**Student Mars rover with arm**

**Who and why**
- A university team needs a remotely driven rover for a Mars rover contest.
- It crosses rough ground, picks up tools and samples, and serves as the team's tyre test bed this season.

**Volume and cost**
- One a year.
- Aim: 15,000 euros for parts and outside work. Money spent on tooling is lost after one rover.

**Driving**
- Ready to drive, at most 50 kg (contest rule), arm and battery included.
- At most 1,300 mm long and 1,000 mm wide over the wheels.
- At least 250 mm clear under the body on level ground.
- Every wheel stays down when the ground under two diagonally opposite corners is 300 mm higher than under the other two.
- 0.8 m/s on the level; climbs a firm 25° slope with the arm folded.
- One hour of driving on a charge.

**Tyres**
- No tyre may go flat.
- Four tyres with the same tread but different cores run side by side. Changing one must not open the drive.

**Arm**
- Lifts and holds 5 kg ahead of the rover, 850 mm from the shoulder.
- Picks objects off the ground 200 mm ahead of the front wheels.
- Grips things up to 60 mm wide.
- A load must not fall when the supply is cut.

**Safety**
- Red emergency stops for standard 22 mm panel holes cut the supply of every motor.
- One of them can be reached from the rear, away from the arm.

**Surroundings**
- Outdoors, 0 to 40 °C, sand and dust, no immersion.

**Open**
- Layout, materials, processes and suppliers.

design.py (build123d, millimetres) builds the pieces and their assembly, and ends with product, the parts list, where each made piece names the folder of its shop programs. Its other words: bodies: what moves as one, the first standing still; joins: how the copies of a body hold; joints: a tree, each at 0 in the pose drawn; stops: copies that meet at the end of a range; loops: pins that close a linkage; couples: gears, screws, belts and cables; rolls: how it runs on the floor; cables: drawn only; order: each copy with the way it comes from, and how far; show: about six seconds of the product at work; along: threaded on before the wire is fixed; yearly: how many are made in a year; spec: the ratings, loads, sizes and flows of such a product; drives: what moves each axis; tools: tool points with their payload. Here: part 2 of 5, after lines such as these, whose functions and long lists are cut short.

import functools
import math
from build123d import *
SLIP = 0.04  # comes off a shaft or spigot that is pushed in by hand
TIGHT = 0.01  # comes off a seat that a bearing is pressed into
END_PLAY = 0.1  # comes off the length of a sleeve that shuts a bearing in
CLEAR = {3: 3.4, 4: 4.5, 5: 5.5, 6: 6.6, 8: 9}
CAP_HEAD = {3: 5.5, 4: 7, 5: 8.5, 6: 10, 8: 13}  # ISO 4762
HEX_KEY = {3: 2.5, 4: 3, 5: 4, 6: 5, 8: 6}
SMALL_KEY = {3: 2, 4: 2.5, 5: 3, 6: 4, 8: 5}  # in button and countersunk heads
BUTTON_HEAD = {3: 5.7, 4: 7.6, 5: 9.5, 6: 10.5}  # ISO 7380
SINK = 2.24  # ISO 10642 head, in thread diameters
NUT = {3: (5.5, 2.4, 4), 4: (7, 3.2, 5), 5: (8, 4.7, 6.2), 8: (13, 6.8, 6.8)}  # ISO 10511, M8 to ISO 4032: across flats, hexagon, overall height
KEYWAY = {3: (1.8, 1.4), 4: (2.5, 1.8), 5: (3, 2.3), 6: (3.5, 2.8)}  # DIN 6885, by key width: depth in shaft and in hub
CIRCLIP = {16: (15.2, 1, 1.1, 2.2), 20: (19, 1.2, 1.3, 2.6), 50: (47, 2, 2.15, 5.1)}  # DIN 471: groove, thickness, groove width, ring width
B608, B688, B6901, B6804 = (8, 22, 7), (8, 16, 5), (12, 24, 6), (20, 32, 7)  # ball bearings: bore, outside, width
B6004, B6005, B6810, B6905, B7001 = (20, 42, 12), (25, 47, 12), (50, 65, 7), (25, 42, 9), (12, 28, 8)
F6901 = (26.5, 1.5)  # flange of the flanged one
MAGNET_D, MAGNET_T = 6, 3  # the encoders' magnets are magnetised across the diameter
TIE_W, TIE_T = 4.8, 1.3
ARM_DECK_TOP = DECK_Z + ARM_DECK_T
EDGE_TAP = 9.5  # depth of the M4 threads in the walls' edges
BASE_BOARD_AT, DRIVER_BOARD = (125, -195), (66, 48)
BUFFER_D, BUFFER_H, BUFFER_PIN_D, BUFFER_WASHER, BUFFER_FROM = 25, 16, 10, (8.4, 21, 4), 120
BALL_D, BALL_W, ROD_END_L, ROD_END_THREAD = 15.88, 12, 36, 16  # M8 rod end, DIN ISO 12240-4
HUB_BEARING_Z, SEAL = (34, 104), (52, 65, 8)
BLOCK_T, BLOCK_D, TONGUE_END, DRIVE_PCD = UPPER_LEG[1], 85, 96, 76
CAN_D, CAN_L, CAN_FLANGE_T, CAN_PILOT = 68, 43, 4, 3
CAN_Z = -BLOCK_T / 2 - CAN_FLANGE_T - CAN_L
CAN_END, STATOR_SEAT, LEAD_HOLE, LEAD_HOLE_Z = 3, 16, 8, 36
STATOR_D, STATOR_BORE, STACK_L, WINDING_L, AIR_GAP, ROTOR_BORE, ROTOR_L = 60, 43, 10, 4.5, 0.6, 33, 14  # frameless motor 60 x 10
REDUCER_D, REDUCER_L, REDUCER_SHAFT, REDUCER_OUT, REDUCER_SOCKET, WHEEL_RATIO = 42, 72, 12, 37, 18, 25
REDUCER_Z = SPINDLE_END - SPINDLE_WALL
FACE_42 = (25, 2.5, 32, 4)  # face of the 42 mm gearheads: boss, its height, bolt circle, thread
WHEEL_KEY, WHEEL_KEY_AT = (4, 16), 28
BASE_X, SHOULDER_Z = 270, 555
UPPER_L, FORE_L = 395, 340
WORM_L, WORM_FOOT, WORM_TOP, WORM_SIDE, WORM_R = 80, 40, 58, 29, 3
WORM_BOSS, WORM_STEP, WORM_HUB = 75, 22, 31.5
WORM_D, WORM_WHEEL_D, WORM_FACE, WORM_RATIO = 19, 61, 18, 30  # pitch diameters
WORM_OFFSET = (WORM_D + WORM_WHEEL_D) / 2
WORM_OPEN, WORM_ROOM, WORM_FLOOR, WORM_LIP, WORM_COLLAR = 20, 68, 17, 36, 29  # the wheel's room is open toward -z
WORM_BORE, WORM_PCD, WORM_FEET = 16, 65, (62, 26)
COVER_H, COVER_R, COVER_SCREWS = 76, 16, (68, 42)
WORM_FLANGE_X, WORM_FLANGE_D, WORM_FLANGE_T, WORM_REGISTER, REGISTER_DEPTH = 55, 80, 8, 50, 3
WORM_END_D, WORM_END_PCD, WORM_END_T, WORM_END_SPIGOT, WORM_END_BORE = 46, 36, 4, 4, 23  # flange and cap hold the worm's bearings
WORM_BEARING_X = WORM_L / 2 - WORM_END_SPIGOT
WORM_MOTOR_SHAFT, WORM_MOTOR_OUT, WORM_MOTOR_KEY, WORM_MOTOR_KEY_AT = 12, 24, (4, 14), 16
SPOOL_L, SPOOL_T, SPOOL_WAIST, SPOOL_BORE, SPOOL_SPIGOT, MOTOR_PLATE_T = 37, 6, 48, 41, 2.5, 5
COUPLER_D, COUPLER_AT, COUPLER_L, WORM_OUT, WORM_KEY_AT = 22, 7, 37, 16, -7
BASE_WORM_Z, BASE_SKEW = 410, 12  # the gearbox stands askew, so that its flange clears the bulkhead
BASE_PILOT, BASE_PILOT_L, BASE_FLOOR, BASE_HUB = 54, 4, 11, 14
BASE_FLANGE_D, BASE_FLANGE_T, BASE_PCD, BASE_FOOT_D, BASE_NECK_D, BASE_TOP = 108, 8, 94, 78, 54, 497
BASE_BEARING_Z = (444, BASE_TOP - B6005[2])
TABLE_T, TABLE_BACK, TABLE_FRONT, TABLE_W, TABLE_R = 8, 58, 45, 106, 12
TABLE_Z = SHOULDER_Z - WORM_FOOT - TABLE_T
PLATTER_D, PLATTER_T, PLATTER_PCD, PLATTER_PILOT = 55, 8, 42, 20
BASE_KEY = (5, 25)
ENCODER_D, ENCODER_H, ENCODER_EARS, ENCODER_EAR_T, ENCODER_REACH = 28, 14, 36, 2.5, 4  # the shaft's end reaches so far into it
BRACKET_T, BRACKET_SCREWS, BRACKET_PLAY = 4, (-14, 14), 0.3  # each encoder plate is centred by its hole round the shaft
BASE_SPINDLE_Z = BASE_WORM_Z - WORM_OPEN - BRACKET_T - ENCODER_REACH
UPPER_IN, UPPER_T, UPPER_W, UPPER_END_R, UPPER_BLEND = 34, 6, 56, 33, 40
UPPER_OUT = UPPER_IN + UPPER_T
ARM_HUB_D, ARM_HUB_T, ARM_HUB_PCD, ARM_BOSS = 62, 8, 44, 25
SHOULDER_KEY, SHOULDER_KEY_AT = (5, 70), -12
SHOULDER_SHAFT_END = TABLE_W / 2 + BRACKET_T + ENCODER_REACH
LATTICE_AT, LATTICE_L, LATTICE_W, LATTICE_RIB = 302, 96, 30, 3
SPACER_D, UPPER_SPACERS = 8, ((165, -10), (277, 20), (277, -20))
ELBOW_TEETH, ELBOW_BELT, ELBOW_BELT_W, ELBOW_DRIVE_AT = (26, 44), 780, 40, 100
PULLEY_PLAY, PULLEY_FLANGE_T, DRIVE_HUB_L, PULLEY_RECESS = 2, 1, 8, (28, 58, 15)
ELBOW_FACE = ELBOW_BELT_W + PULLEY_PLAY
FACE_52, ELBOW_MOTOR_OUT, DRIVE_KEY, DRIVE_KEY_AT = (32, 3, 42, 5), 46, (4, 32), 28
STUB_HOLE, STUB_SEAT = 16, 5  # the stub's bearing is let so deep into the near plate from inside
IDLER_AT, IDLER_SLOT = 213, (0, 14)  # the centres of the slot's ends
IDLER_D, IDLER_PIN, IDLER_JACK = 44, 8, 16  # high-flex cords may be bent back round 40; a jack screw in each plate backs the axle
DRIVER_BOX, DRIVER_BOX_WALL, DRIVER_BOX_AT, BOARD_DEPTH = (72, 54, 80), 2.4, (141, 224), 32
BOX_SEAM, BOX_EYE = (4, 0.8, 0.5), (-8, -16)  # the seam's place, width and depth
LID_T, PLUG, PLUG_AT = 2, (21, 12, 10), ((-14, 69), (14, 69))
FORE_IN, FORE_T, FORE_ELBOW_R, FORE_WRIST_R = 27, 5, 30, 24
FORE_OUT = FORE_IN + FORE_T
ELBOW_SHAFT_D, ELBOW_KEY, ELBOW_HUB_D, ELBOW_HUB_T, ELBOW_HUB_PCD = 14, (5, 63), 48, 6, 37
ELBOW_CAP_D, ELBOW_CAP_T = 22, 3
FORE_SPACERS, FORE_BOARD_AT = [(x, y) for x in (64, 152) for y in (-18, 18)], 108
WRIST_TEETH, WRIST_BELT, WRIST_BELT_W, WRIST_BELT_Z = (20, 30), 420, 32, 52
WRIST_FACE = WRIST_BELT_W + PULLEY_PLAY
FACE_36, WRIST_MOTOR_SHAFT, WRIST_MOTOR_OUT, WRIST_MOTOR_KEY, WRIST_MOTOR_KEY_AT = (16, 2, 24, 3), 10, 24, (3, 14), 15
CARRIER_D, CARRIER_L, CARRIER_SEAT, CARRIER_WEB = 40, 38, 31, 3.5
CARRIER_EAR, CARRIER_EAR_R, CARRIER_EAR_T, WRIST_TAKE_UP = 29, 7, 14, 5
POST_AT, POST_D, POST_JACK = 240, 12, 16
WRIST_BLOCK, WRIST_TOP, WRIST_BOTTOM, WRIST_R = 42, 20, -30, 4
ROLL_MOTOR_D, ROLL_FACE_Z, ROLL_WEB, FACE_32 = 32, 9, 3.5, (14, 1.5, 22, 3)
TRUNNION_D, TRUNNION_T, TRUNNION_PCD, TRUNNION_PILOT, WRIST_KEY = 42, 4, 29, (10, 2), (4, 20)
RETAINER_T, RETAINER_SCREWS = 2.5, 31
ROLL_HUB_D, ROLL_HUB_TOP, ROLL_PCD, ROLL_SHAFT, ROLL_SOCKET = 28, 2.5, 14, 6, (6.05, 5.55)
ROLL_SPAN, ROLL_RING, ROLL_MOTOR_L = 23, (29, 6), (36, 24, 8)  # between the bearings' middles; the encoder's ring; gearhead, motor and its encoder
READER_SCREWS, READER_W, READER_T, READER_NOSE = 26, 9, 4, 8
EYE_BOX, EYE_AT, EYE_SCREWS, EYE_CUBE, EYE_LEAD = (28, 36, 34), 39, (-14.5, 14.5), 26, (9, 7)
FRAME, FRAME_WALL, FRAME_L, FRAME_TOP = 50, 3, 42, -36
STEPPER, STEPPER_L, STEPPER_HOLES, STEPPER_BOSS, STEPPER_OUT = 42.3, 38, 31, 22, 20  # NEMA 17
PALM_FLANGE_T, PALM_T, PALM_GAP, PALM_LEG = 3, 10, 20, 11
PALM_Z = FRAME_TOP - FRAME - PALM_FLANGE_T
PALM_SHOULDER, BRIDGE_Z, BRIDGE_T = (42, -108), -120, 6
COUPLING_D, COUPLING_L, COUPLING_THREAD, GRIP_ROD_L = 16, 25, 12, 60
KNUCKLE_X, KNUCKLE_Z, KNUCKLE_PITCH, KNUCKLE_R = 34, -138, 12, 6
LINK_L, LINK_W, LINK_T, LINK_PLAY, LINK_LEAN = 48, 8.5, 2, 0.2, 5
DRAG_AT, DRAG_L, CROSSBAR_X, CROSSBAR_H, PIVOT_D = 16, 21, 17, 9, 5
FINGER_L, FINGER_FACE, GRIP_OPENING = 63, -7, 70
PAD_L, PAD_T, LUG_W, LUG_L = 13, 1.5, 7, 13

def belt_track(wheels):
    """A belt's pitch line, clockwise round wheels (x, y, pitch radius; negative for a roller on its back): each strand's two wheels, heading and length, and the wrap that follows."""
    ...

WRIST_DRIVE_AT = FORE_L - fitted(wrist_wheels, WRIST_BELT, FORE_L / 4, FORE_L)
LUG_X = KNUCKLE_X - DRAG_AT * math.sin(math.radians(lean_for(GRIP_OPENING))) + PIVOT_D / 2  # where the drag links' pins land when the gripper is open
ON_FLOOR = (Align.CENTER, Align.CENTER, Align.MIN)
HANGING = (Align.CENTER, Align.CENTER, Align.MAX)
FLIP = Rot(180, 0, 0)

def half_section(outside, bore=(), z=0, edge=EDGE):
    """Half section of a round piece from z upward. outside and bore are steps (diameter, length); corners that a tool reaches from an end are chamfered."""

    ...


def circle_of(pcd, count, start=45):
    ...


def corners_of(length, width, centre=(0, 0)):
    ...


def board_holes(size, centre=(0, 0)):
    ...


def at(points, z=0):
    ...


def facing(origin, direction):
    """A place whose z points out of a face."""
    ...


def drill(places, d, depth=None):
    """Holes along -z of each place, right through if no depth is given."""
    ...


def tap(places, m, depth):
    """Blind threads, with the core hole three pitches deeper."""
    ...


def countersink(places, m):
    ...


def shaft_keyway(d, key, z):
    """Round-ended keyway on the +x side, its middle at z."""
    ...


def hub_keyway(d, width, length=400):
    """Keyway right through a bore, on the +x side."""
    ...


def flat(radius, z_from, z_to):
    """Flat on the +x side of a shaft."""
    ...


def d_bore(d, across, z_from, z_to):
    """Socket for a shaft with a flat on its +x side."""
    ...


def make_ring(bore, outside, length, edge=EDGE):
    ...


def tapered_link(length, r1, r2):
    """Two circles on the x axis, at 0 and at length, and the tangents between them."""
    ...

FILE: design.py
def make_motor_housing():
    _, seat, width = B688
    length = CAN_L + CAN_FLANGE_T + CAN_PILOT
    with BuildPart() as can:
        revolve(half_section([(CAN_D, CAN_L), (BLOCK_D, CAN_FLANGE_T), (CAN_D - SLIP, CAN_PILOT)],
                             [(0, CAN_END - 1), (seat - 3, 1), (seat - TIGHT, width), (STATOR_D - 2.5, STATOR_SEAT - CAN_END - width), (STATOR_D + 0.05, length - STATOR_SEAT)]), Axis.Z)
        drill(at(circle_of(DRIVE_PCD, 4, 0)), CLEAR[4])
        drill([Rot(0, 0, 45) * facing((CAN_D / 2, 0, LEAD_HOLE_Z), (1, 0, 0))], LEAD_HOLE, 8)
    return can.part


ROTOR_SHAFT_Z = CAN_Z + CAN_END
ROTOR_Z = CAN_Z + STATOR_SEAT - (ROTOR_L - STACK_L) / 2
FRONT_BEARING_Z = CAN_PILOT - BLOCK_T / 2


def make_rotor_shaft():
    rear, front, gearbox = B688[2], B6901[2] + 1, REDUCER_Z - REDUCER_L
    with BuildPart() as shaft:
        revolve(half_section([(B688[0], rear), (10, ROTOR_Z - 2 - ROTOR_SHAFT_Z - rear), (ROTOR_BORE + 2, 2), (ROTOR_BORE - 0.05, ROTOR_L), (15, FRONT_BEARING_Z - ROTOR_Z - ROTOR_L),
                              (B6901[0], front), (11, gearbox - FRONT_BEARING_Z - front), (8 - SLIP, REDUCER_SOCKET - 1)], edge=0.3), Axis.Z)
        flat(3 - SLIP, gearbox - ROTOR_SHAFT_Z, gearbox + REDUCER_SOCKET - ROTOR_SHAFT_Z)
    return shaft.part


# ================================================================ arm base and turret
WORM_INPUT_FACE = Pos(-WORM_FLANGE_X, WORM_OFFSET, 0) * Rot(0, -90, 0)
WORM_ENDS = [Pos(s * WORM_L / 2, WORM_OFFSET, 0) * Rot(0, 90 * s, 0) for s in (-1, 1)]  # under the flange and under the cap
WORM_END_HOLES = circle_of(WORM_END_PCD, 4)


def worm_case_outline(gap=0):
    with BuildSketch() as outline:
        with Locations((0, (WORM_TOP - WORM_FOOT) / 2)):
            RectangleRounded(WORM_L + 2 * gap, WORM_TOP + WORM_FOOT + 2 * gap, WORM_R + gap)
    return outline.sketch


def make_worm_case(floor):
    """The output runs along z, the worm along x with its flange toward -x, and the feet look to -y."""
    open_side = Pos(0, 0, -WORM_OPEN) * FLIP
    with BuildPart() as case:
        extrude(worm_case_outline().moved(Pos(0, 0, -WORM_OPEN)), amount=WORM_OPEN + WORM_STEP)
        Cylinder(WORM_BOSS / 2, WORM_SIDE, align=ON_FLOOR)
        drill([open_side], WORM_ROOM, WORM_OPEN + floor)
        drill(WORM_ENDS[:1], B7001[1])
        tap([end * p for end in WORM_ENDS for p in at(WORM_END_HOLES)], 4, 9.5)
        tap([open_side * p for p in at(corners_of(*COVER_SCREWS))], 4, 9.5)
    return case.part


def make_shoulder_gearbox():
    with BuildPart() as case:
        add(make_worm_case(WORM_FLOOR))
        drill([Pos(0, 0, WORM_FLOOR) * FLIP], B6905[1] - TIGHT, B6905[2])
        drill([Pos()], WORM_LIP)
        tap([facing((x, -WORM_FOOT, z), (0, -1, 0)) for x, z in corners_of(*WORM_FEET)], 6, 10)
    return case.part


def make_base_gearbox():  # it hangs on the base housing's pilot, and the spindle's two bearings carry its wheel
    with BuildPart() as case:
        add(make_worm_case(BASE_FLOOR))
        drill([Pos()], BASE_PILOT)
        tap(at(circle_of(WORM_PCD, 4), WORM_SIDE), 6, 11)
    return case.part


def cover_outline(gap=0):
    with BuildSketch() as outline:
        RectangleRounded(WORM_L + 2 * gap, COVER_H + 2 * gap, COVER_R + gap)
    return outline.sketch


COVER_T, COVER_SPIGOT = WORM_SIDE - WORM_OPEN, WORM_OPEN - WORM_FLOOR


def make_gearbox_cover():
    with BuildPart() as cover:
        extrude(cover_outline(), amount=COVER_T)
        Cylinder((WORM_ROOM - SLIP) / 2, COVER_T + COVER_SPIGOT, align=ON_FLOOR)
        drill([Pos(0, 0, COVER_T + COVER_SPIGOT)], B6905[1] - TIGHT, B6905[2])
        drill([Pos()], WORM_LIP)
        countersink([p * FLIP for p in at(corners_of(*COVER_SCREWS))], 4)
    return cover.part


def make_worm_flange():
    neck = WORM_FLANGE_X - WORM_L / 2 - WORM_FLANGE_T
    with BuildPart() as flange:
        revolve(half_section([(WORM_FLANGE_D, WORM_FLANGE_T), (WORM_END_D, neck), (B7001[1] - SLIP, WORM_END_SPIGOT)],
                             [(WORM_REGISTER, REGISTER_DEPTH), (WORM_END_BORE, WORM_FLANGE_T + neck + WORM_END_SPIGOT - REGISTER_DEPTH)]), Axis.Z)
        drill(at(circle_of(WORM_PCD, 4)), 5)
        countersink([p * FLIP for p in at(WORM_END_HOLES, REGISTER_DEPTH)], 4)
    return flange.part


def make_worm_cap():  # its spigot is faced to take the play out of the worm's bearings
    with BuildPart() as cap:
        revolve(half_section([(WORM_END_D, WORM_END_T), (B7001[1] - SLIP, WORM_END_SPIGOT)], [(0, WORM_END_T), (WORM_END_BORE, WORM_END_SPIGOT)]), Axis.Z)
        countersink([p * FLIP for p in at(WORM_END_HOLES)], 4)
    return cap.part


BASE_HOUSING_Z = BASE_WORM_Z + WORM_SIDE - BASE_PILOT_L
BASE_GEARBOX_HOLES = circle_of(WORM_PCD, 4, 45 + BASE_SKEW)


def make_base_housing():
    _, seat, width = B6005
    lower = BASE_BEARING_Z[0] + width - BASE_HOUSING_Z
    with BuildPart() as housing:
        revolve(half_section([(BASE_PILOT - SLIP, BASE_PILOT_L), (BASE_FOOT_D, ARM_DECK_TOP - BASE_HOUSING_Z - BASE_PILOT_L), (BASE_FLANGE_D, BASE_FLANGE_T), (BASE_NECK_D, BASE_TOP - ARM_DECK_TOP - BASE_FLANGE_T)],
                             [(seat - TIGHT, lower), (seat - 5, BASE_BEARING_Z[1] - BASE_HOUSING_Z - lower), (seat - TIGHT, width)]), Axis.Z)
        drill(at(circle_of(BASE_PCD, 6, 30)), 5)
        drill(at(BASE_GEARBOX_HOLES), CLEAR[6])
    return housing.part


BASE_CLIP_Z = BASE_WORM_Z - BASE_HUB - CIRCLIP[WORM_BORE][1]


def make_base_spindle():
    groove, _, slot, _ = CIRCLIP[WORM_BORE]
    d, hub_top, platter = WORM_BORE - SLIP, BASE_WORM_Z + BASE_HUB + 0.1, TABLE_Z - PLATTER_T
    with BuildPart() as spindle:
        revolve(half_section([(d, BASE_CLIP_Z - 0.1 - BASE_SPINDLE_Z), (groove, slot), (d, hub_top - BASE_CLIP_Z + 0.1 - slot), (B6005[0], BASE_TOP - hub_top), (30, platter - BASE_TOP),
                              (PLATTER_D, PLATTER_T), (PLATTER_PILOT - SLIP, 5)]), Axis.Z)
        drill(at(circle_of(PLATTER_PCD, 6, 0)), 5)
        shaft_keyway(WORM_BORE, BASE_KEY, BASE_WORM_Z - BASE_SPINDLE_Z)
        drill([FLIP], MAGNET_D + 0.1, MAGNET_T)
    return spindle.part


def make_base_sleeve():  # from the worm wheel's hub to the lower inner ring, it holds the spindle down
    return make_ring(B6005[0] + 0.2, 30, BASE_BEARING_Z[0] - BASE_WORM_Z - BASE_HUB - END_PLAY, 0.3)


def make_turntable():
    with BuildPart() as table:
        with BuildSketch():
            with Locations((-TABLE_BACK, 0)):
                RectangleRounded(TABLE_BACK + TABLE_FRONT, TABLE_W, TABLE_R, align=(Align.MIN, Align.CENTER))
        extrude(amount=TABLE_T)
        drill([Pos()], PLATTER_PILOT)
        countersink(at(circle_of(PLATTER_PCD, 6, 0), TABLE_T), 5)
        drill(at(corners_of(*WORM_FEET)), CLEAR[6])
        tap([facing((x, TABLE_W / 2, TABLE_T / 2), (0, 1, 0)) for x in BRACKET_SCREWS], 4, EDGE_TAP)
    return table.part


def make_motor_spool():
    flange = (WORM_FLANGE_D, SPOOL_T)
    with BuildPart() as spool:
        revolve(half_section([flange, (SPOOL_WAIST, SPOOL_L - 2 * SPOOL_T), flange, (WORM_REGISTER - SLIP, SPOOL_SPIGOT)], [(SPOOL_BORE, SPOOL_L + SPOOL_SPIGOT)]), Axis.Z)
        drill(at(circle_of(WORM_PCD, 4)), CLEAR[5])
    return spool.part


def make_motor_plate():
    with BuildPart() as plate:
        Cylinder(WORM_FLANGE_D / 2, MOTOR_PLATE_T, align=ON_FLOOR)
        drill([Pos()], FACE_42[0])
        drill(at(circle_of(FACE_42[2], 4)), CLEAR[4] - 0.2)
        drill(at(circle_of(WORM_PCD, 4)), CLEAR[5])
    return plate.part


COUPLER_SCREW = Rot(0, 0, 180) * facing((COUPLER_D / 2, 0, WORM_MOTOR_KEY_AT - COUPLER_AT), (1, 0, 0))


def make_worm_coupler():
    with BuildPart() as coupler:
        revolve(half_section([(COUPLER_D, COUPLER_L)], [(WORM_MOTOR_SHAFT, COUPLER_L)]), Axis.Z)
        hub_keyway(WORM_MOTOR_SHAFT, WORM_MOTOR_KEY[0])
        drill([COUPLER_SCREW], 4, COUPLER_D / 2)
    return coupler.part


def make_base_encoder_plate():  # it also closes the gearbox
    with BuildPart() as plate:
        extrude(cover_outline(), amount=BRACKET_T)
        drill([Pos()], WORM_BORE + BRACKET_PLAY)
        drill(at(corners_of(*COVER_SCREWS)), CLEAR[4])
        drill(at(circle_of(ENCODER_EARS, 2, 90)), 3)
    return plate.part


def make_shoulder_encoder_plate():
    radius = ENCODER_EARS / 2 + 6
    with BuildPart() as plate:
        with BuildSketch() as outline:
            Circle(radius)
            Rectangle(2 * radius, SHOULDER_Z - TABLE_Z + 1, align=(Align.CENTER, Align.MAX))
            fillet(outline.vertices().group_by(Axis.Y)[0], 3)
        extrude(amount=BRACKET_T)
        drill([Pos()], WORM_BORE + BRACKET_PLAY)
        drill(at(circle_of(ENCODER_EARS, 2, 0)), 3)
        drill(at([(x, TABLE_Z + TABLE_T / 2 - SHOULDER_Z) for x in BRACKET_SCREWS]), CLEAR[4])
    return plate.part


# ================================================================ upper arm
def lattice():
    """Two fans of ribs, each from one corner of its half of the window."""
    half = LATTICE_L / 2
    with BuildSketch() as windows:
        Rectangle(LATTICE_L, LATTICE_W)
        Rectangle(LATTICE_RIB, LATTICE_W, mode=Mode.SUBTRACT)
        for s in (-1, 1):
            with Locations((0, -s * LATTICE_W / 2)):
                for x, y in ((half, LATTICE_W / 2), (half * 0.8, LATTICE_W), (half / 3, LATTICE_W)):
                    Rectangle(LATTICE_L, LATTICE_RIB, rotation=math.degrees(math.atan2(s * y, s * x)), align=(Align.MIN, Align.CENTER), mode=Mode.SUBTRACT)
        fillet(windows.vertices(), 1)
    return windows.sketch


def make_upper_plate(near):
    with BuildPart() as plate:
        with BuildSketch() as outline:
            Rectangle(UPPER_L, UPPER_W, align=(Align.MIN, Align.CENTER))
            with Locations((0, 0), (UPPER_L, 0)):
                Circle(UPPER_END_R)
            fillet([v for v in outline.vertices() if abs(abs(v.Y) - UPPER_W / 2) < 0.01], UPPER_BLEND)
            with Locations((LATTICE_AT, 0)):
                add(lattice(), mode=Mode.SUBTRACT)
            with Locations((IDLER_AT, sum(IDLER_SLOT) / 2)):
                SlotCenterToCenter(IDLER_SLOT[1] - IDLER_SLOT[0], IDLER_PIN + 0.2, rotation=90, mode=Mode.SUBTRACT)
        extrude(amount=UPPER_T)
        drill([facing((IDLER_AT, UPPER_W / 2, UPPER_T / 2), (0, 1, 0))], 3, UPPER_W / 2 - IDLER_SLOT[1])
        drill([Pos()], ARM_BOSS)
        drill(at(circle_of(ARM_HUB_PCD, 4)), 5)
        drill([Pos(UPPER_L, 0)], B6901[1] - TIGHT)
        countersink([p if near else p * FLIP for p in at(UPPER_SPACERS, UPPER_T * near)], 4)
        drive = Pos(ELBOW_DRIVE_AT, 0)
        if near:
            drill([drive], STUB_HOLE)
            drill([drive * FLIP], B608[1] - TIGHT, STUB_SEAT)
        else:
            drill([drive], FACE_52[0] + 0.2)
            drill([drive * p for p in at(circle_of(FACE_52[2], 4))], CLEAR[5])
            drill([Pos(UPPER_L, 0) * p for p in at(circle_of(ENCODER_EARS, 2, 0))], 3)
    return plate.part


def make_near_upper_plate():
    return make_upper_plate(True)


def make_far_upper_plate():
    return make_upper_plate(False)


def make_spacer(length):
    with BuildPart() as spacer:
        revolve(half_section([(SPACER_D, length)], edge=0.3), Axis.Z)
        tap([FLIP, Pos(0, 0, length)], 4, 11)
    return spacer.part


def make_upper_spacer():
    return make_spacer(2 * UPPER_IN)


def make_forearm_spacer():
    return make_spacer(2 * FORE_IN)


ARM_BOSS_L = UPPER_OUT - WORM_HUB - 0.1


def make_shoulder_shaft():
    length = SHOULDER_SHAFT_END + UPPER_OUT
    with BuildPart() as shaft:
        revolve(half_section([(WORM_BORE - SLIP, length - ARM_BOSS_L), (ARM_BOSS - SLIP, ARM_BOSS_L), (ARM_HUB_D, ARM_HUB_T)]), Axis.Z)
        countersink(at(circle_of(ARM_HUB_PCD, 4), length + ARM_HUB_T), 5)
        shaft_keyway(WORM_BORE, SHOULDER_KEY, SHOULDER_SHAFT_END + SHOULDER_KEY_AT)
        drill([FLIP], MAGNET_D + 0.1, MAGNET_T)
    return shaft.part


def make_shoulder_hub():
    with BuildPart() as hub:
        revolve(half_section([(ARM_BOSS - SLIP, ARM_BOSS_L), (ARM_HUB_D, ARM_HUB_T)], [(WORM_BORE, ARM_BOSS_L + ARM_HUB_T)]), Axis.Z)
        countersink(at(circle_of(ARM_HUB_PCD, 4), ARM_BOSS_L + ARM_HUB_T), 5)
        hub_keyway(WORM_BORE, SHOULDER_KEY[0])
    return hub.part


STUB_Z = ELBOW_MOTOR_OUT - UPPER_OUT + 1
PULLEY_END = ELBOW_FACE / 2 + PULLEY_FLANGE_T
STUB_BEARING_Z = UPPER_IN + STUB_SEAT - B608[2]


def make_pulley_stub():  # carries the drive pulley's free end in the near plate
    with BuildPart() as stub:
        revolve(half_section([(12.04, PULLEY_END - STUB_Z), (15, STUB_BEARING_Z - 2 - PULLEY_END), (10, 2), (B608[0], UPPER_OUT + 2 - STUB_BEARING_Z)], edge=0.3), Axis.Z)
    return stub.part


IDLER_SEAT = ELBOW_FACE / 2 - B6901[2]  # where the bearings begin


def make_idler():
    _, seat, width = B6901
    with BuildPart() as idler:
        revolve(half_section([(IDLER_D, ELBOW_FACE)], [(seat - 5 * TIGHT, width), (seat - 3, 2 * IDLER_SEAT), (seat - 5 * TIGHT, width)]), Axis.Z)
    return idler.part


IDLER_END = UPPER_OUT - 0.5


def make_idler_axle():
    end, journal = (IDLER_PIN, IDLER_END - UPPER_IN), (B6901[0], UPPER_IN - IDLER_SEAT)
    with BuildPart() as axle:
        revolve(half_section([end, journal, (15, 2 * IDLER_SEAT), journal, end], edge=0.3), Axis.Z)
        tap([FLIP, Pos(0, 0, 2 * IDLER_END)], 4, 11)
    return axle.part


def make_idler_sleeve():  # from an inner ring to the arm plate
    return make_ring(B6901[0] + 0.1, 15, UPPER_IN - ELBOW_FACE / 2 - END_PLAY, 0.2)


def make_driver_box():
    length, width, depth = DRIVER_BOX
    wall = DRIVER_BOX_WALL
    with BuildPart() as box:
        with BuildSketch():
            RectangleRounded(length, width, 3)
        extrude(amount=depth)
        with BuildSketch(Plane.XY.offset(wall)):
            RectangleRounded(length - 2 * wall, width - 2 * wall, 1)
        extrude(amount=depth, mode=Mode.SUBTRACT)
        with Locations(*at(board_holes(DRIVER_BOARD))):  # corner posts for the board
            Box(10, 10, depth - BOARD_DEPTH, align=ON_FLOOR)
        drill(at(board_holes(DRIVER_BOARD), depth - BOARD_DEPTH), 2.5, 10)
        with Locations(*[(x, width / 2, z) for x, z in PLUG_AT]):
            Box(PLUG[0] + 0.4, 3 * wall, PLUG[2] + 0.4, mode=Mode.SUBTRACT)
        with Locations(*[(s * length / 2, 0, depth - 11) for s in (-1, 1)]):  # ways for the motor leads
            Box(3 * wall, 14, 9, mode=Mode.SUBTRACT)
        with BuildSketch(Plane.XZ.offset(-BOX_SEAM[0])):
            with Locations((0, depth / 2)):
                Rectangle(length + 2, depth + 2)
            with Locations((0, BOX_SEAM[2])):
                Rectangle(length - 2 * BOX_SEAM[2], 2 * depth, align=(Align.CENTER, Align.MIN), mode=Mode.SUBTRACT)
        extrude(amount=BOX_SEAM[1] / 2, both=True, mode=Mode.SUBTRACT)
        drill([Pos(*BOX_EYE, wall)], 3, wall)
    return box.part


def make_box_lid():
    length, width, _ = DRIVER_BOX
    inside = 2 * DRIVER_BOX_WALL + 0.4
    with BuildPart() as lid:
        with BuildSketch():
            RectangleRounded(length, width, 3)
        extrude(amount=LID_T)
        with BuildSketch(Plane.XY.offset(LID_T)):
            RectangleRounded(length - inside, width - inside, 2)
            Rectangle(length - inside - 4, width - inside - 4, mode=Mode.SUBTRACT)
        extrude(amount=3)
        with GridLocations(8, 0, 6, 1):  # vents
            Box(2.5, 26, 10, mode=Mode.SUBTRACT)
    return lid.part


# ================================================================ forearm
def make_forearm_plate(near):
    with BuildPart() as plate:
        extrude(tapered_link(FORE_L, FORE_ELBOW_R, FORE_WRIST_R), amount=FORE_T, dir=(0, 0, 1))
        drill([Pos()], ARM_BOSS)
        drill([Pos(FORE_L, 0)], B6901[1] - TIGHT)
        countersink([p if near else p * FLIP for p in at([*FORE_SPACERS, (POST_AT, 0), *circle_of(ELBOW_HUB_PCD, 4)], FORE_T * near)], 4)
        with BuildSketch():
            for x, width in ((0, B6804[1] + 0.6), (-CARRIER_EAR, CLEAR[5]), (CARRIER_EAR, CLEAR[5])) if near else ((0, 37),):
                with Locations((WRIST_DRIVE_AT + x, 0)):
                    SlotCenterToCenter(WRIST_TAKE_UP, width)
        extrude(amount=FORE_T, mode=Mode.SUBTRACT)
        if not near:
            drill(at(board_holes(DRIVER_BOARD, (FORE_BOARD_AT, 0))), 3)
            drill([Pos(FORE_L, 0) * p for p in at(circle_of(ENCODER_EARS, 2, 0))], 3)
    return plate.part


def make_near_forearm_plate():
    return make_forearm_plate(True)


def make_far_forearm_plate():
    return make_forearm_plate(False)


def carrier_outline(gap=0):
    with BuildSketch() as outline:
        add(tapered_link(CARRIER_EAR, CARRIER_D / 2 + gap, CARRIER_EAR_R + gap))
        split(bisect_by=Plane.YZ)
        mirror(about=Plane.YZ)
    return outline.sketch


def make_wrist_carrier():  # the gearhead's face lies on z = 0
    top = Pos(0, 0, CARRIER_L)
    with BuildPart() as carrier:
        Cylinder(CARRIER_D / 2, CARRIER_L - CARRIER_EAR_T, align=ON_FLOOR)
        extrude(carrier_outline().moved(top), amount=CARRIER_EAR_T, dir=(0, 0, -1))
        drill([top], B6804[1] - TIGHT, CARRIER_SEAT)
        drill([top], B6804[1] - 2, CARRIER_L - CARRIER_WEB)
        drill([Pos()], FACE_36[0] + 0.1)
        drill(at(circle_of(FACE_36[2], 4)), CLEAR[3])
        drill(at(circle_of(2 * CARRIER_EAR, 2, 0)), 5)
    return carrier.part


JACKSHAFT_Z = CARRIER_L - CARRIER_SEAT  # from the gearhead's face
WRIST_PULLEY_AT = WRIST_BELT_Z - FORE_IN + CARRIER_L
JACKSHAFT_SLOT = WRIST_MOTOR_KEY_AT + WRIST_MOTOR_KEY[1] / 2 + 1 - JACKSHAFT_Z


def make_wrist_jackshaft():
    d, _, width = B6804
    collar, socket = WRIST_PULLEY_AT - WRIST_FACE / 2 - PULLEY_FLANGE_T - CARRIER_L, WRIST_MOTOR_OUT + 2 - JACKSHAFT_Z
    steps = [(d, width), (d + 3, CARRIER_SEAT - 2 * width), (d, width), (d - 1, collar), (B6901[0] - SLIP / 2, WRIST_FACE + 2 * PULLEY_FLANGE_T)]
    with BuildPart() as shaft:
        revolve(half_section(steps, [(WRIST_MOTOR_SHAFT, socket), (0, sum(length for _, length in steps) - socket)], edge=0.3), Axis.Z)
        shaft_keyway(B6901[0], WRIST_KEY, WRIST_PULLEY_AT - JACKSHAFT_Z)
        with BuildSketch(Plane((WRIST_MOTOR_SHAFT / 2 - 1, 0, 0), x_dir=(0, 0, 1), z_dir=(1, 0, 0))):  # through the socket's wall, for the motor's key
            SlotOverall(2 * JACKSHAFT_SLOT, WRIST_MOTOR_KEY[0])
        extrude(amount=d, mode=Mode.SUBTRACT)
    return shaft.part


POST_JACK_Z = FORE_IN - CARRIER_EAR_T + 3


def make_tension_post():
    with BuildPart() as post:
        revolve(half_section([(POST_D, 2 * FORE_IN)], edge=0.3), Axis.Z)
        tap([FLIP, Pos(0, 0, 2 * FORE_IN)], 4, 6)
        drill([facing((0, 0, FORE_IN + POST_JACK_Z), (1, 0, 0))], 4)
    return post.part


ELBOW_SEAT = UPPER_IN - F6901[1]  # where the bearings begin
ELBOW_SHAFT_END = UPPER_OUT + ENCODER_REACH


def make_elbow_shaft():
    length = ELBOW_SHAFT_END + ELBOW_SEAT + B6901[2] - 0.3
    with BuildPart() as shaft:
        revolve(half_section([(B6901[0], ELBOW_SHAFT_END - ELBOW_SEAT), (ELBOW_SHAFT_D - SLIP, 2 * ELBOW_SEAT), (B6901[0], B6901[2] - 0.3)], edge=0.3), Axis.Z)
        shaft_keyway(ELBOW_SHAFT_D, ELBOW_KEY, ELBOW_SHAFT_END)
        drill([FLIP], MAGNET_D + 0.1, MAGNET_T)
        tap([Pos(0, 0, length)], 5, 9)
    return shaft.part


def make_elbow_hub():
    with BuildPart() as hub:
        revolve(half_section([(ELBOW_HUB_D, ELBOW_HUB_T), (ARM_BOSS - SLIP, FORE_T)], [(ELBOW_SHAFT_D, ELBOW_HUB_T + FORE_T)]), Axis.Z)
        drill(at(circle_of(ELBOW_HUB_PCD, 4)), 4)
        hub_keyway(ELBOW_SHAFT_D, ELBOW_KEY[0])
    return hub.part


ELBOW_CAP_NECK = UPPER_OUT + 0.5 - ELBOW_SEAT - B6901[2]


def make_elbow_cap():
    with BuildPart() as cap:
        revolve(half_section([(15, ELBOW_CAP_NECK), (ELBOW_CAP_D, ELBOW_CAP_T)], [(CLEAR[5], ELBOW_CAP_NECK + ELBOW_CAP_T)], edge=0.3), Axis.Z)
    return cap.part


# ================================================================ wrist
ROLL_SEAT_Z = WRIST_BOTTOM + ROLL_SPAN + B6804[2]
ROLL_RING_Z = (WRIST_BOTTOM + ROLL_SEAT_Z) / 2
ROLL_SLEEVE_L = (ROLL_SPAN - B6804[2] - ROLL_RING[1]) / 2
READER = Pos(-WRIST_BLOCK / 2, 0, ROLL_RING_Z) * Rot(0, -90, 0)
READER_HOLES = circle_of(READER_SCREWS, 2, 90)
SIDE_FACES = [Rot(90 * s, 0, 0) * Pos(0, 0, WRIST_BLOCK / 2) for s in (1, -1)]  # near, far
EYE_HOLES = [facing((WRIST_BLOCK / 2, y, WRIST_TOP - 7), (1, 0, 0)) for y in EYE_SCREWS]


def make_wrist_block():
    with BuildPart() as block:
        with BuildSketch(Plane.XY.offset(WRIST_BOTTOM)):
            RectangleRounded(WRIST_BLOCK, WRIST_BLOCK, WRIST_R)
        extrude(amount=WRIST_TOP - WRIST_BOTTOM)
        below = Pos(0, 0, WRIST_BOTTOM) * FLIP
        drill([Pos(0, 0, WRIST_TOP)], ROLL_MOTOR_D + 0.5, WRIST_TOP - ROLL_FACE_Z)
        drill([below], B6804[1] - TIGHT, ROLL_SEAT_Z - WRIST_BOTTOM)
        drill([below], B6804[1] - 2.5, ROLL_FACE_Z - ROLL_WEB - WRIST_BOTTOM)
        drill([Pos()], FACE_32[0] + 0.1)
        drill(at(circle_of(FACE_32[2], 4)), CLEAR[3])
        tap([below * p for p in at(corners_of(RETAINER_SCREWS, RETAINER_SCREWS))], 3, 7)
        drill(SIDE_FACES[:1], TRUNNION_PILOT[0])
        drill([READER], READER_NOSE + 0.2, WRIST_BLOCK / 2)
        tap([READER * p for p in at(READER_HOLES)], 3, 5)
        tap([side * p for side in SIDE_FACES for p in at(circle_of(TRUNNION_PCD, 2, 0))], 5, 7.5)
        tap(EYE_HOLES, 3, 6.5)
    return block.part


TRUNNION_SEAT = FORE_IN - F6901[1] - WRIST_BLOCK / 2  # from the block's face to the bearing


def make_trunnion(end, keyed):
    length = end - WRIST_BLOCK / 2
    with BuildPart() as trunnion:
        revolve(half_section([(TRUNNION_PILOT[0] - SLIP, TRUNNION_PILOT[1] - 0.3), (TRUNNION_D, TRUNNION_T), (15, TRUNNION_SEAT - TRUNNION_T), (B6901[0], length - TRUNNION_SEAT)],
                             z=0.3 - TRUNNION_PILOT[1], edge=0.3), Axis.Z)
        countersink(at(circle_of(TRUNNION_PCD, 2, 0), TRUNNION_T), 5)
        if keyed:
            shaft_keyway(B6901[0], WRIST_KEY, WRIST_BELT_Z - WRIST_BLOCK / 2)
        else:
            drill([Pos(0, 0, length)], MAGNET_D + 0.1, MAGNET_T)
    return trunnion.part


def make_drive_trunnion():
    return make_trunnion(WRIST_BELT_Z + WRIST_FACE / 2, True)


def make_encoder_trunnion():
    return make_trunnion(FORE_OUT + ENCODER_REACH, False)


def make_bearing_retainer():
    with BuildPart() as retainer:
        with BuildSketch():
            RectangleRounded(WRIST_BLOCK, WRIST_BLOCK, WRIST_R)
        extrude(amount=RETAINER_T)
        drill([Pos()], ROLL_HUB_D + 1)
        drill(at(corners_of(RETAINER_SCREWS, RETAINER_SCREWS)), CLEAR[3])
    return retainer.part


def roll_hub_blank():
    groove, _, slot, _ = CIRCLIP[20]
    length = ROLL_HUB_TOP - FRAME_TOP
    with BuildPart() as hub:
        revolve(half_section([(ROLL_HUB_D, WRIST_BOTTOM - 1 - FRAME_TOP), (23, 1), (B6804[0], ROLL_SEAT_Z - WRIST_BOTTOM), (groove, slot), (B6804[0], ROLL_HUB_TOP - ROLL_SEAT_Z - slot)],
                             [(ROLL_SHAFT - 1, length)], edge=0.3), Axis.Z)
    return hub.part


def make_roll_hub():
    with BuildPart() as hub:
        add(roll_hub_blank())
        d_bore(*ROLL_SOCKET, 0, ROLL_HUB_TOP - FRAME_TOP)
        tap([FLIP * p for p in at(circle_of(ROLL_PCD, 4))], 3, 8)
    return hub.part


def make_roll_sleeve():
    return make_ring(B6804[0] + 0.1, 23.5, ROLL_SLEEVE_L, 0.2)

def make_camera_holder():
    length, width, height = EYE_BOX
    with BuildPart() as holder:
        with Locations((0, 0, EYE_AT)):
            Box(length, width, height, align=(Align.MIN, Align.CENTER, Align.CENTER))
        with Locations((0, 0, WRIST_TOP - 13)):
            Box(3, width, EYE_AT - WRIST_TOP + 13, align=(Align.MIN, Align.CENTER, Align.MIN))
        with Locations((3, 0, EYE_AT)):
            Box(length, EYE_CUBE + 0.4, EYE_CUBE + 0.4, align=(Align.MIN, Align.CENTER, Align.CENTER), mode=Mode.SUBTRACT)
        drill([Pos(3 - WRIST_BLOCK / 2, 0, 0) * p for p in EYE_HOLES], CLEAR[3], 3)
        drill([facing((length / 2, -width / 2, EYE_AT), (0, -1, 0))], CLEAR[3])
        drill([facing((3, EYE_LEAD[0], EYE_AT + EYE_LEAD[1]), (1, 0, 0))], 7, 3)  # for the lead
    return holder.part


# ================================================================ gripper
def make_gripper_frame():
    with BuildPart() as frame:
        with BuildSketch(Plane.XZ):
            Rectangle(FRAME, FRAME)
            Rectangle(FRAME - 2 * FRAME_WALL, FRAME - 2 * FRAME_WALL, mode=Mode.SUBTRACT)
        extrude(amount=FRAME_L / 2, both=True)
        drill([FLIP * p for p in at(circle_of(ROLL_PCD, 4))], CLEAR[3], FRAME)
        drill(at(corners_of(STEPPER_HOLES, STEPPER_HOLES)), CLEAR[3], FRAME)
        with BuildSketch():  # the stepper slides in from behind
            Circle(STEPPER_BOSS / 2 + 0.1)
            Rectangle(STEPPER_BOSS + 0.2, FRAME_L, align=(Align.CENTER, Align.MIN))
        extrude(amount=-FRAME, mode=Mode.SUBTRACT)
    return frame.part


PALM_SCREWS = [(s * (PALM_GAP + PALM_LEG) / 2, 0) for s in (-1, 1)]


def make_palm_flange():
    with BuildPart() as flange:
        with BuildSketch():
            RectangleRounded(FRAME - 4, FRAME_L, 3)
        extrude(amount=PALM_FLANGE_T)
        drill([Pos()], COUPLING_D + 1)
        drill(at(corners_of(STEPPER_HOLES, STEPPER_HOLES)), CLEAR[3])
        countersink(at(PALM_SCREWS, PALM_FLANGE_T), 4)
    return flange.part


def make_palm():
    leg, outer, under = PALM_GAP / 2 + PALM_LEG, KNUCKLE_X + KNUCKLE_PITCH + KNUCKLE_R, BRIDGE_Z - BRIDGE_T
    half = [(PALM_GAP / 2, BRIDGE_Z), (PALM_GAP / 2, PALM_Z), (leg, PALM_Z), (leg, PALM_SHOULDER[1]), PALM_SHOULDER, (outer + 1, KNUCKLE_Z - KNUCKLE_R),
            (KNUCKLE_X - KNUCKLE_R, KNUCKLE_Z - KNUCKLE_R), (KNUCKLE_X - KNUCKLE_R - 2, under)]
    with BuildPart() as palm:
        with BuildSketch() as outline:
            Polygon(*[(x, z - KNUCKLE_Z) for x, z in half[::-1]], *[(-x, z - KNUCKLE_Z) for x, z in half], align=None)
            fillet([v for v in outline.vertices() if abs(v.X) > leg + 1], 3)
            with Locations(*[(s * (LUG_X + LUG_W / 2), -KNUCKLE_R) for s in (-1, 1)]):  # the stops, between the outer links
                with Locations((0, 2)):
                    RectangleRounded(LUG_W, LUG_L + 2, 1, align=(Align.CENTER, Align.MAX))
        extrude(amount=PALM_T / 2, both=True)
        drill(at([(s * (KNUCKLE_X + k * KNUCKLE_PITCH), 0) for s in (-1, 1) for k in (0, 1)]), PIVOT_D)
        drill([facing((0, BRIDGE_Z - KNUCKLE_Z, 0), (0, 1, 0))], CLEAR[5], BRIDGE_T)
        tap([facing((x, PALM_Z - KNUCKLE_Z, 0), (0, 1, 0)) for x, _ in PALM_SCREWS], 4, 11)
    return palm.part


def make_crossbar():
    with BuildPart() as bar:
        with BuildSketch():
            SlotCenterToCenter(2 * CROSSBAR_X, CROSSBAR_H)
        extrude(amount=PALM_T / 2, both=True)
        drill(at([(-CROSSBAR_X, 0), (CROSSBAR_X, 0)]), PIVOT_D)
        drill([facing((0, 0, 0), (0, 1, 0))], 5)
    return bar.part


def make_link(length):
    with BuildPart() as link:
        with BuildSketch():
            with Locations((length / 2, 0)):
                SlotCenterToCenter(length, LINK_W)
        extrude(amount=LINK_T)
        drill(at([(0, 0), (length, 0)]), 3.1)
    return link.part


def make_finger_link():
    with BuildPart() as link:
        add(make_link(LINK_L))
        drill([Pos(DRAG_AT, 0)], PIVOT_D)
    return link.part


def make_drag_link():
    return make_link(DRAG_L)


KNUCKLE_L = PALM_T + 2 * LINK_PLAY
DRAG_SLEEVE_L = KNUCKLE_L + 2 * (LINK_T + LINK_PLAY)


def make_knuckle_sleeve():
    return make_ring(3.1, PIVOT_D - 0.05, KNUCKLE_L, 0.1)


def make_drag_sleeve():
    return make_ring(3.1, PIVOT_D - 0.05, DRAG_SLEEVE_L, 0.1)


def make_finger():
    face, back, pad = FINGER_FACE + PAD_T, KNUCKLE_PITCH + 7.5, PAD_L - FINGER_L
    with BuildPart() as finger:
        with BuildSketch() as outline:
            with BuildLine():
                Polyline((face + 1, -10), (face + 1, 6), (back, 6), (face + 10, 8 - FINGER_L), (face + 4.5, 8 - FINGER_L), (face + 3, -FINGER_L), (face, -FINGER_L), (face, pad))
                ThreePointArc((face, pad), (face + 2.5, -46.5), (face, -43))
                Line((face, -43), (face, -37))
                ThreePointArc((face, -37), (face + 4.5, -23), (face + 1, -10))
            make_face()
            with BuildLine():
                Polyline((4, -18), (8.5, -18), (2.5, -39), (0, -38), (3.5, -28), close=True)
            make_face(mode=Mode.SUBTRACT)
            fillet([v for v in outline.vertices() if v.Y > 0], 3)
            fillet(outline.face().inner_wires()[0].vertices(), 0.8)
        extrude(amount=PALM_T / 2, both=True)
        drill(at([(0, 0), (KNUCKLE_PITCH, 0)]), PIVOT_D + 0.2)
    return finger.part


def make_finger_pad():
    with BuildPart() as pad:
        with BuildSketch():
            RectangleRounded(PALM_T, PAD_L, 1)
        extrude(amount=PAD_T)
    return pad.part


# ================================================================ bought: fasteners and bearings
def hex_socket(across, top, depth):
    with BuildSketch(Plane.XY.offset(top)) as socket:
        RegularPolygon(across / 2, 6, major_radius=False)
    extrude(socket.sketch, amount=-depth, mode=Mode.SUBTRACT)


def screw_section(m, length, head):
    tip = 0.1 * m
    return Face(Wire.make_polygon([(r, 0, z) for r, z in [(0, -length), (m / 2 - tip, -length), (m / 2, tip - length), *head, (0, head[-1][1])]]))


@functools.cache
def make_cap_screw(m, length):
    r = CAP_HEAD[m] / 2
    with BuildPart() as screw:
        revolve(screw_section(m, length, [(m / 2, 0), (r, 0), (r, 0.9 * m), (r - 0.1 * m, m)]), Axis.Z)
        hex_socket(HEX_KEY[m], m, 0.55 * m)
    return screw.part


@functools.cache
def make_button_screw(m, length):
    r, h = BUTTON_HEAD[m] / 2, 0.55 * m
    with BuildPart() as screw:
        revolve(screw_section(m, length, [(m / 2, 0), (r, 0), (r, 0.15 * h), (0.8 * r, 0.6 * h), (0.45 * r, h)]), Axis.Z)
        hex_socket(SMALL_KEY[m], h, 0.6 * h)
    return screw.part


@functools.cache
def make_sunk_screw(m, length):
    r = SINK * m / 2
    with BuildPart() as screw:
        revolve(screw_section(m, length, [(m / 2, m / 2 - r), (r, 0)]), Axis.Z)
        hex_socket(SMALL_KEY[m], 0, 0.44 * m)
    return screw.part


@functools.cache
def make_set_screw(m, length):
    with BuildPart() as screw:
        revolve(screw_section(m, length, [(m / 2, 0)]), Axis.Z)
        hex_socket(m / 2, 0, m / 2)
    return screw.part


def make_tapping_screw():
    with BuildPart() as screw:
        revolve(screw_section(2.9, 9.5, [(1.45, 0), (2.75, 0), (2.75, 1.4), (1.8, 2.4)]), Axis.Z)
    return screw.part


def make_nut(m, flats, hexagon, height):
    with BuildPart() as nut:
        with BuildSketch():
            RegularPolygon(flats / 2, 6, major_radius=False)
        extrude(amount=hexagon)
        Cylinder(0.46 * flats, height, align=ON_FLOOR)
        Hole(m / 2)
    return nut.part


def make_washer(bore, outside, thickness):
    return make_ring(bore, outside, thickness, 0)


def make_rod(d, length):
    with BuildPart() as rod:
        Cylinder(d / 2, length, align=HANGING)
    return rod.part


def make_magnet():
    with BuildPart() as magnet:
        Cylinder(MAGNET_D / 2, MAGNET_T, align=ON_FLOOR)
    return magnet.part


def make_standoff(height, stud=0, m=3):
    with BuildPart() as standoff:
        with BuildSketch():
            RegularPolygon(NUT[m][0] / 2, 6, major_radius=False)
        extrude(amount=height)
        drill([Pos(0, 0, height)], m, 5 if stud else None)
        if stud:
            Cylinder(m / 2, stud, align=HANGING)
    return standoff.part


def make_key(key, d, square=False):
    """Parallel key as it lies on the +x side of a shaft of diameter d."""
    width, length = key
    with BuildPart() as piece:
        with BuildSketch(Plane((d / 2 - KEYWAY[width][0], 0, 0), x_dir=(0, 0, 1), z_dir=(1, 0, 0))):
            Rectangle(length, width) if square else SlotOverall(length, width)
        extrude(amount=width)
    return piece.part


def make_circlip(d):
    groove, thickness, _, width = CIRCLIP[d]
    with BuildPart() as clip:
        with BuildSketch():
            with Locations((0, 0.2 * width)):
                Circle(groove / 2 + 0.8 * width)
            Circle(groove / 2, mode=Mode.SUBTRACT)
            Rectangle(d / 8, d, align=(Align.CENTER, Align.MAX), mode=Mode.SUBTRACT)
        extrude(amount=thickness)
    return clip.part


def race_d(size):
    return size[0] + 0.32 * (size[1] - size[0])


def make_inner_ring(size):
    return make_ring(size[0], race_d(size), size[2], 0.25)


def make_outer_ring(size, flange=None):
    """Outer ring with its balls and seals; a flange lies at z = 0."""
    _, outside, width = size
    with BuildPart() as ring:
        revolve(half_section([flange, (outside, width - flange[1])] if flange else [(outside, width)], [(race_d(size) + 0.1, width)], edge=0.25), Axis.Z)
    return ring.part


def make_lip_seal():
    r, big, w = SEAL[0] / 2, SEAL[1] / 2, SEAL[2]
    with BuildPart() as seal:
        with BuildSketch(Plane.XZ):
            Polygon((r + 1.5, 0), (big - 0.5, 0), (big, 0.5), (big, w), (big - 1.5, w), (big - 1.5, 2), (r + 2.5, 2), (r + 2.5, w - 1), (r + 1.5, w - 1), (r, w - 2.5), align=None)
        revolve(axis=Axis.Z)
    return seal.part


def make_tie(length, height, width=TIE_W, thickness=TIE_T, head=True):
    """Strap drawn tight round a rectangle in the xy plane, with its head at the corner +x, +y."""
    with BuildPart() as tie:
        with BuildSketch():
            RectangleRounded(length + 2 * thickness, height + 2 * thickness, thickness)
            Rectangle(length, height, mode=Mode.SUBTRACT)
        extrude(amount=width / 2, both=True)
        if head:
            with Locations((length / 2 - 2, height / 2 + thickness / 2, 0)):
                Box(8, 5, width + 2.5, align=(Align.CENTER, Align.MIN, Align.CENTER))
    return tie.part


def make_round_tie(d):
    with BuildPart() as tie:
        Cylinder(d / 2 + TIE_T, TIE_W)
        with Locations((0, d / 2 + TIE_T / 2)):
            Box(8, 5, TIE_W + 2.5, align=(Align.CENTER, Align.MIN, Align.CENTER))
        Hole(d / 2)
    return tie.part


def make_rod_end():
    """The ball's bore runs along y, the shank points to -z."""
    with BuildPart() as body:
        Cylinder(11, 9, rotation=(90, 0, 0))
        with Locations((0, 0, -ROD_END_L)):
            Cylinder(6.25, ROD_END_L - 9.5, align=ON_FLOOR)
        with BuildSketch(Plane.XY.offset(-ROD_END_L)):
            RegularPolygon(7, 6, major_radius=False)
        extrude(amount=5)
        drill([Pos(0, 0, -ROD_END_L) * FLIP], 8, ROD_END_THREAD)
        Sphere(BALL_D / 2 + 0.03, mode=Mode.SUBTRACT)
    return body.part


def make_rod_end_ball():
    with BuildPart() as ball:
        Sphere(BALL_D / 2)
        Box(BALL_D, BALL_D, BALL_W, mode=Mode.INTERSECT)
        Hole(4)
    return ball.part


def make_shoulder_screw():
    with BuildPart() as screw:
        revolve(half_section([(8, 13), (BUFFER_PIN_D - SLIP, BUFFER_H), (16, 7)], z=-13, edge=0.3), Axis.Z)
        hex_socket(5, BUFFER_H + 7, 4)
    return screw.part


def make_grommet(hole, bore, panel):
    with BuildPart() as grommet:
        Cylinder(hole / 2 + 2.5, 2, align=ON_FLOOR)
        fillet(grommet.edges(), 0.8)
        Cylinder(hole / 2, panel, align=HANGING)
        with Locations((0, 0, -panel)):
            Cone(hole / 2 - 0.6, hole / 2 + 0.7, 3, align=HANGING)  # the lip's lead-in
        Hole(bore / 2)
    return grommet.part


# ================================================================ bought: motors and gearing
def make_stator_stack():
    with BuildPart() as stack:
        revolve(half_section([(STATOR_D, STACK_L)], [(STATOR_BORE, STACK_L)], edge=0.25), Axis.Z)
        with PolarLocations(STATOR_BORE / 2, 18):
            Box(2.4, 1.2, 3 * STACK_L, mode=Mode.SUBTRACT)
    return stack.part


def make_stator_windings():
    with BuildPart() as windings:
        for z in (-WINDING_L, STACK_L):
            revolve(half_section([(STATOR_D - 4, WINDING_L)], [(STATOR_BORE + 2.6, WINDING_L)], z=z, edge=1.2), Axis.Z)
    return windings.part


def make_hall_board():
    with BuildPart() as board:
        revolve(half_section([(STATOR_D - 5, 1.2)], [(STATOR_BORE + 1, 1.2)], edge=0), Axis.Z)
    return board.part


def make_magnet_rotor():
    outside = STATOR_BORE - 2 * AIR_GAP
    with BuildPart() as rotor:
        revolve(half_section([(outside, ROTOR_L)], [(ROTOR_BORE, ROTOR_L)], edge=0.25), Axis.Z)
        with PolarLocations(outside / 2, 20):
            Box(4, 0.5, 3 * ROTOR_L, mode=Mode.SUBTRACT)
    return rotor.part


def face_holes(face):
    return circle_of(face[2], 4)


def make_reducer_case():
    boss, height, _, m = FACE_42
    with BuildPart() as case:
        revolve(half_section([(REDUCER_D, REDUCER_L), (boss, height)], [(18.2, 26), (36, REDUCER_L - 38), (REDUCER_SHAFT + 0.1, 12 + height)], z=-REDUCER_L, edge=0.3), Axis.Z)
        drill(at(face_holes(FACE_42)), m, 8)
    return case.part


def make_reducer_input():
    with BuildPart() as sun:
        revolve(half_section([(18, 26), (34, 10), (9, 20)], z=-REDUCER_L, edge=0.3), Axis.Z)
        d_bore(8, 7, -REDUCER_L, REDUCER_SOCKET - REDUCER_L)
    return sun.part


def make_reducer_output():
    with BuildPart() as carrier:
        revolve(half_section([(34, 22), (REDUCER_SHAFT - SLIP, 12.1 + REDUCER_OUT)], [(9.4, 18.5), (0, 15.6 + REDUCER_OUT)], z=-34.1, edge=0.3), Axis.Z)
        shaft_keyway(REDUCER_SHAFT, WHEEL_KEY, WHEEL_KEY_AT)
    return carrier.part


SHAFT_IN = 10  # of a gear motor's shaft, so much is drawn inside its gearhead


def make_gearhead(d, length, face, shaft):
    """The face lies on z = 0 and the shaft points to +z."""
    boss, height, _, m = face
    with BuildPart() as head:
        revolve(half_section([(d, length), (boss - SLIP, height)], [(0, length - SHAFT_IN), (shaft + 0.1, SHAFT_IN + height)], z=-length, edge=0.3), Axis.Z)
        drill(at(face_holes(face)), m, 2.2 * m)
    return head.part


def make_can(*steps):
    """Round body that hangs below z = 0, in steps (diameter, length) from the top down."""
    with BuildPart() as can:
        revolve(half_section(list(steps[::-1]), z=-sum(length for _, length in steps), edge=1), Axis.Z)
    return can.part


def make_motor_shaft(d, out, key=None, key_at=0, inside=SHAFT_IN, across=None, flat_from=4):
    with BuildPart() as shaft:
        revolve(half_section([(d - SLIP / 2, inside + out)], z=-inside, edge=0.3), Axis.Z)
        if key:
            shaft_keyway(d, key, key_at)
        else:
            flat((across or d - 1) - d / 2, flat_from, out)
    return shaft.part


def make_shaft_encoder():
    with BuildPart() as cover:
        with BuildSketch() as outline:
            Circle(15)
            Rectangle(30, 26, align=(Align.CENTER, Align.MAX))
            fillet(outline.vertices().group_by(Axis.Y)[0], 3)
        extrude(amount=-18)
    return cover.part


def make_worm_wheel(hub):
    """Drawn to its pitch diameter, on a hollow hub in steps (diameter, length) from the rim outward."""
    half = WORM_FACE / 2 + sum(length for _, length in hub)
    with BuildPart() as wheel:
        revolve(half_section([*hub[::-1], (WORM_WHEEL_D - 0.2, WORM_FACE), *hub], [(WORM_BORE, 2 * half)], z=-half, edge=0.2), Axis.Z)
        with BuildSketch(*[Plane(side * Pos(0, 0, WORM_FACE / 2)) for side in (Pos(), FLIP)]):
            Circle(WORM_WHEEL_D / 2 - 6)
            Circle(WORM_COLLAR / 2, mode=Mode.SUBTRACT)
        extrude(amount=-WORM_FACE / 4, mode=Mode.SUBTRACT)
        hub_keyway(WORM_BORE, SHOULDER_KEY[0])
    return wheel.part


def make_worm():
    """Drawn to its pitch diameter. Its keyed end points to -z, where the gearbox's flange lies on z = 0."""
    d, _, width = B7001
    thread, shoulder = 2 * WORM_FACE, (d + 4, WORM_BEARING_X - width - WORM_FACE)
    with BuildPart() as worm:
        revolve(half_section([(d - SLIP / 2, WORM_OUT + WORM_FLANGE_X - WORM_BEARING_X), (d, width), shoulder, (WORM_D, thread), shoulder, (d, width)], z=-WORM_OUT, edge=0.3), Axis.Z)
        shaft_keyway(d, WORM_MOTOR_KEY, WORM_KEY_AT)
    return worm.part


def belt_point(wheels, s, h):
    """The point s along the belt from where it leaves the first wheel, and h outside its pitch line."""
    for first, second, heading, run, wrap in belt_track(wheels):
        if s <= run + wrap + 1e-6:
            (x, y, r), along, heading = (first, s, heading) if s < run else (second, 0, heading - (s - run) / second[2])
            return x - (r + h) * math.sin(heading) + along * math.cos(heading), y + (r + h) * math.cos(heading) + along * math.sin(heading)
        s -= run + wrap
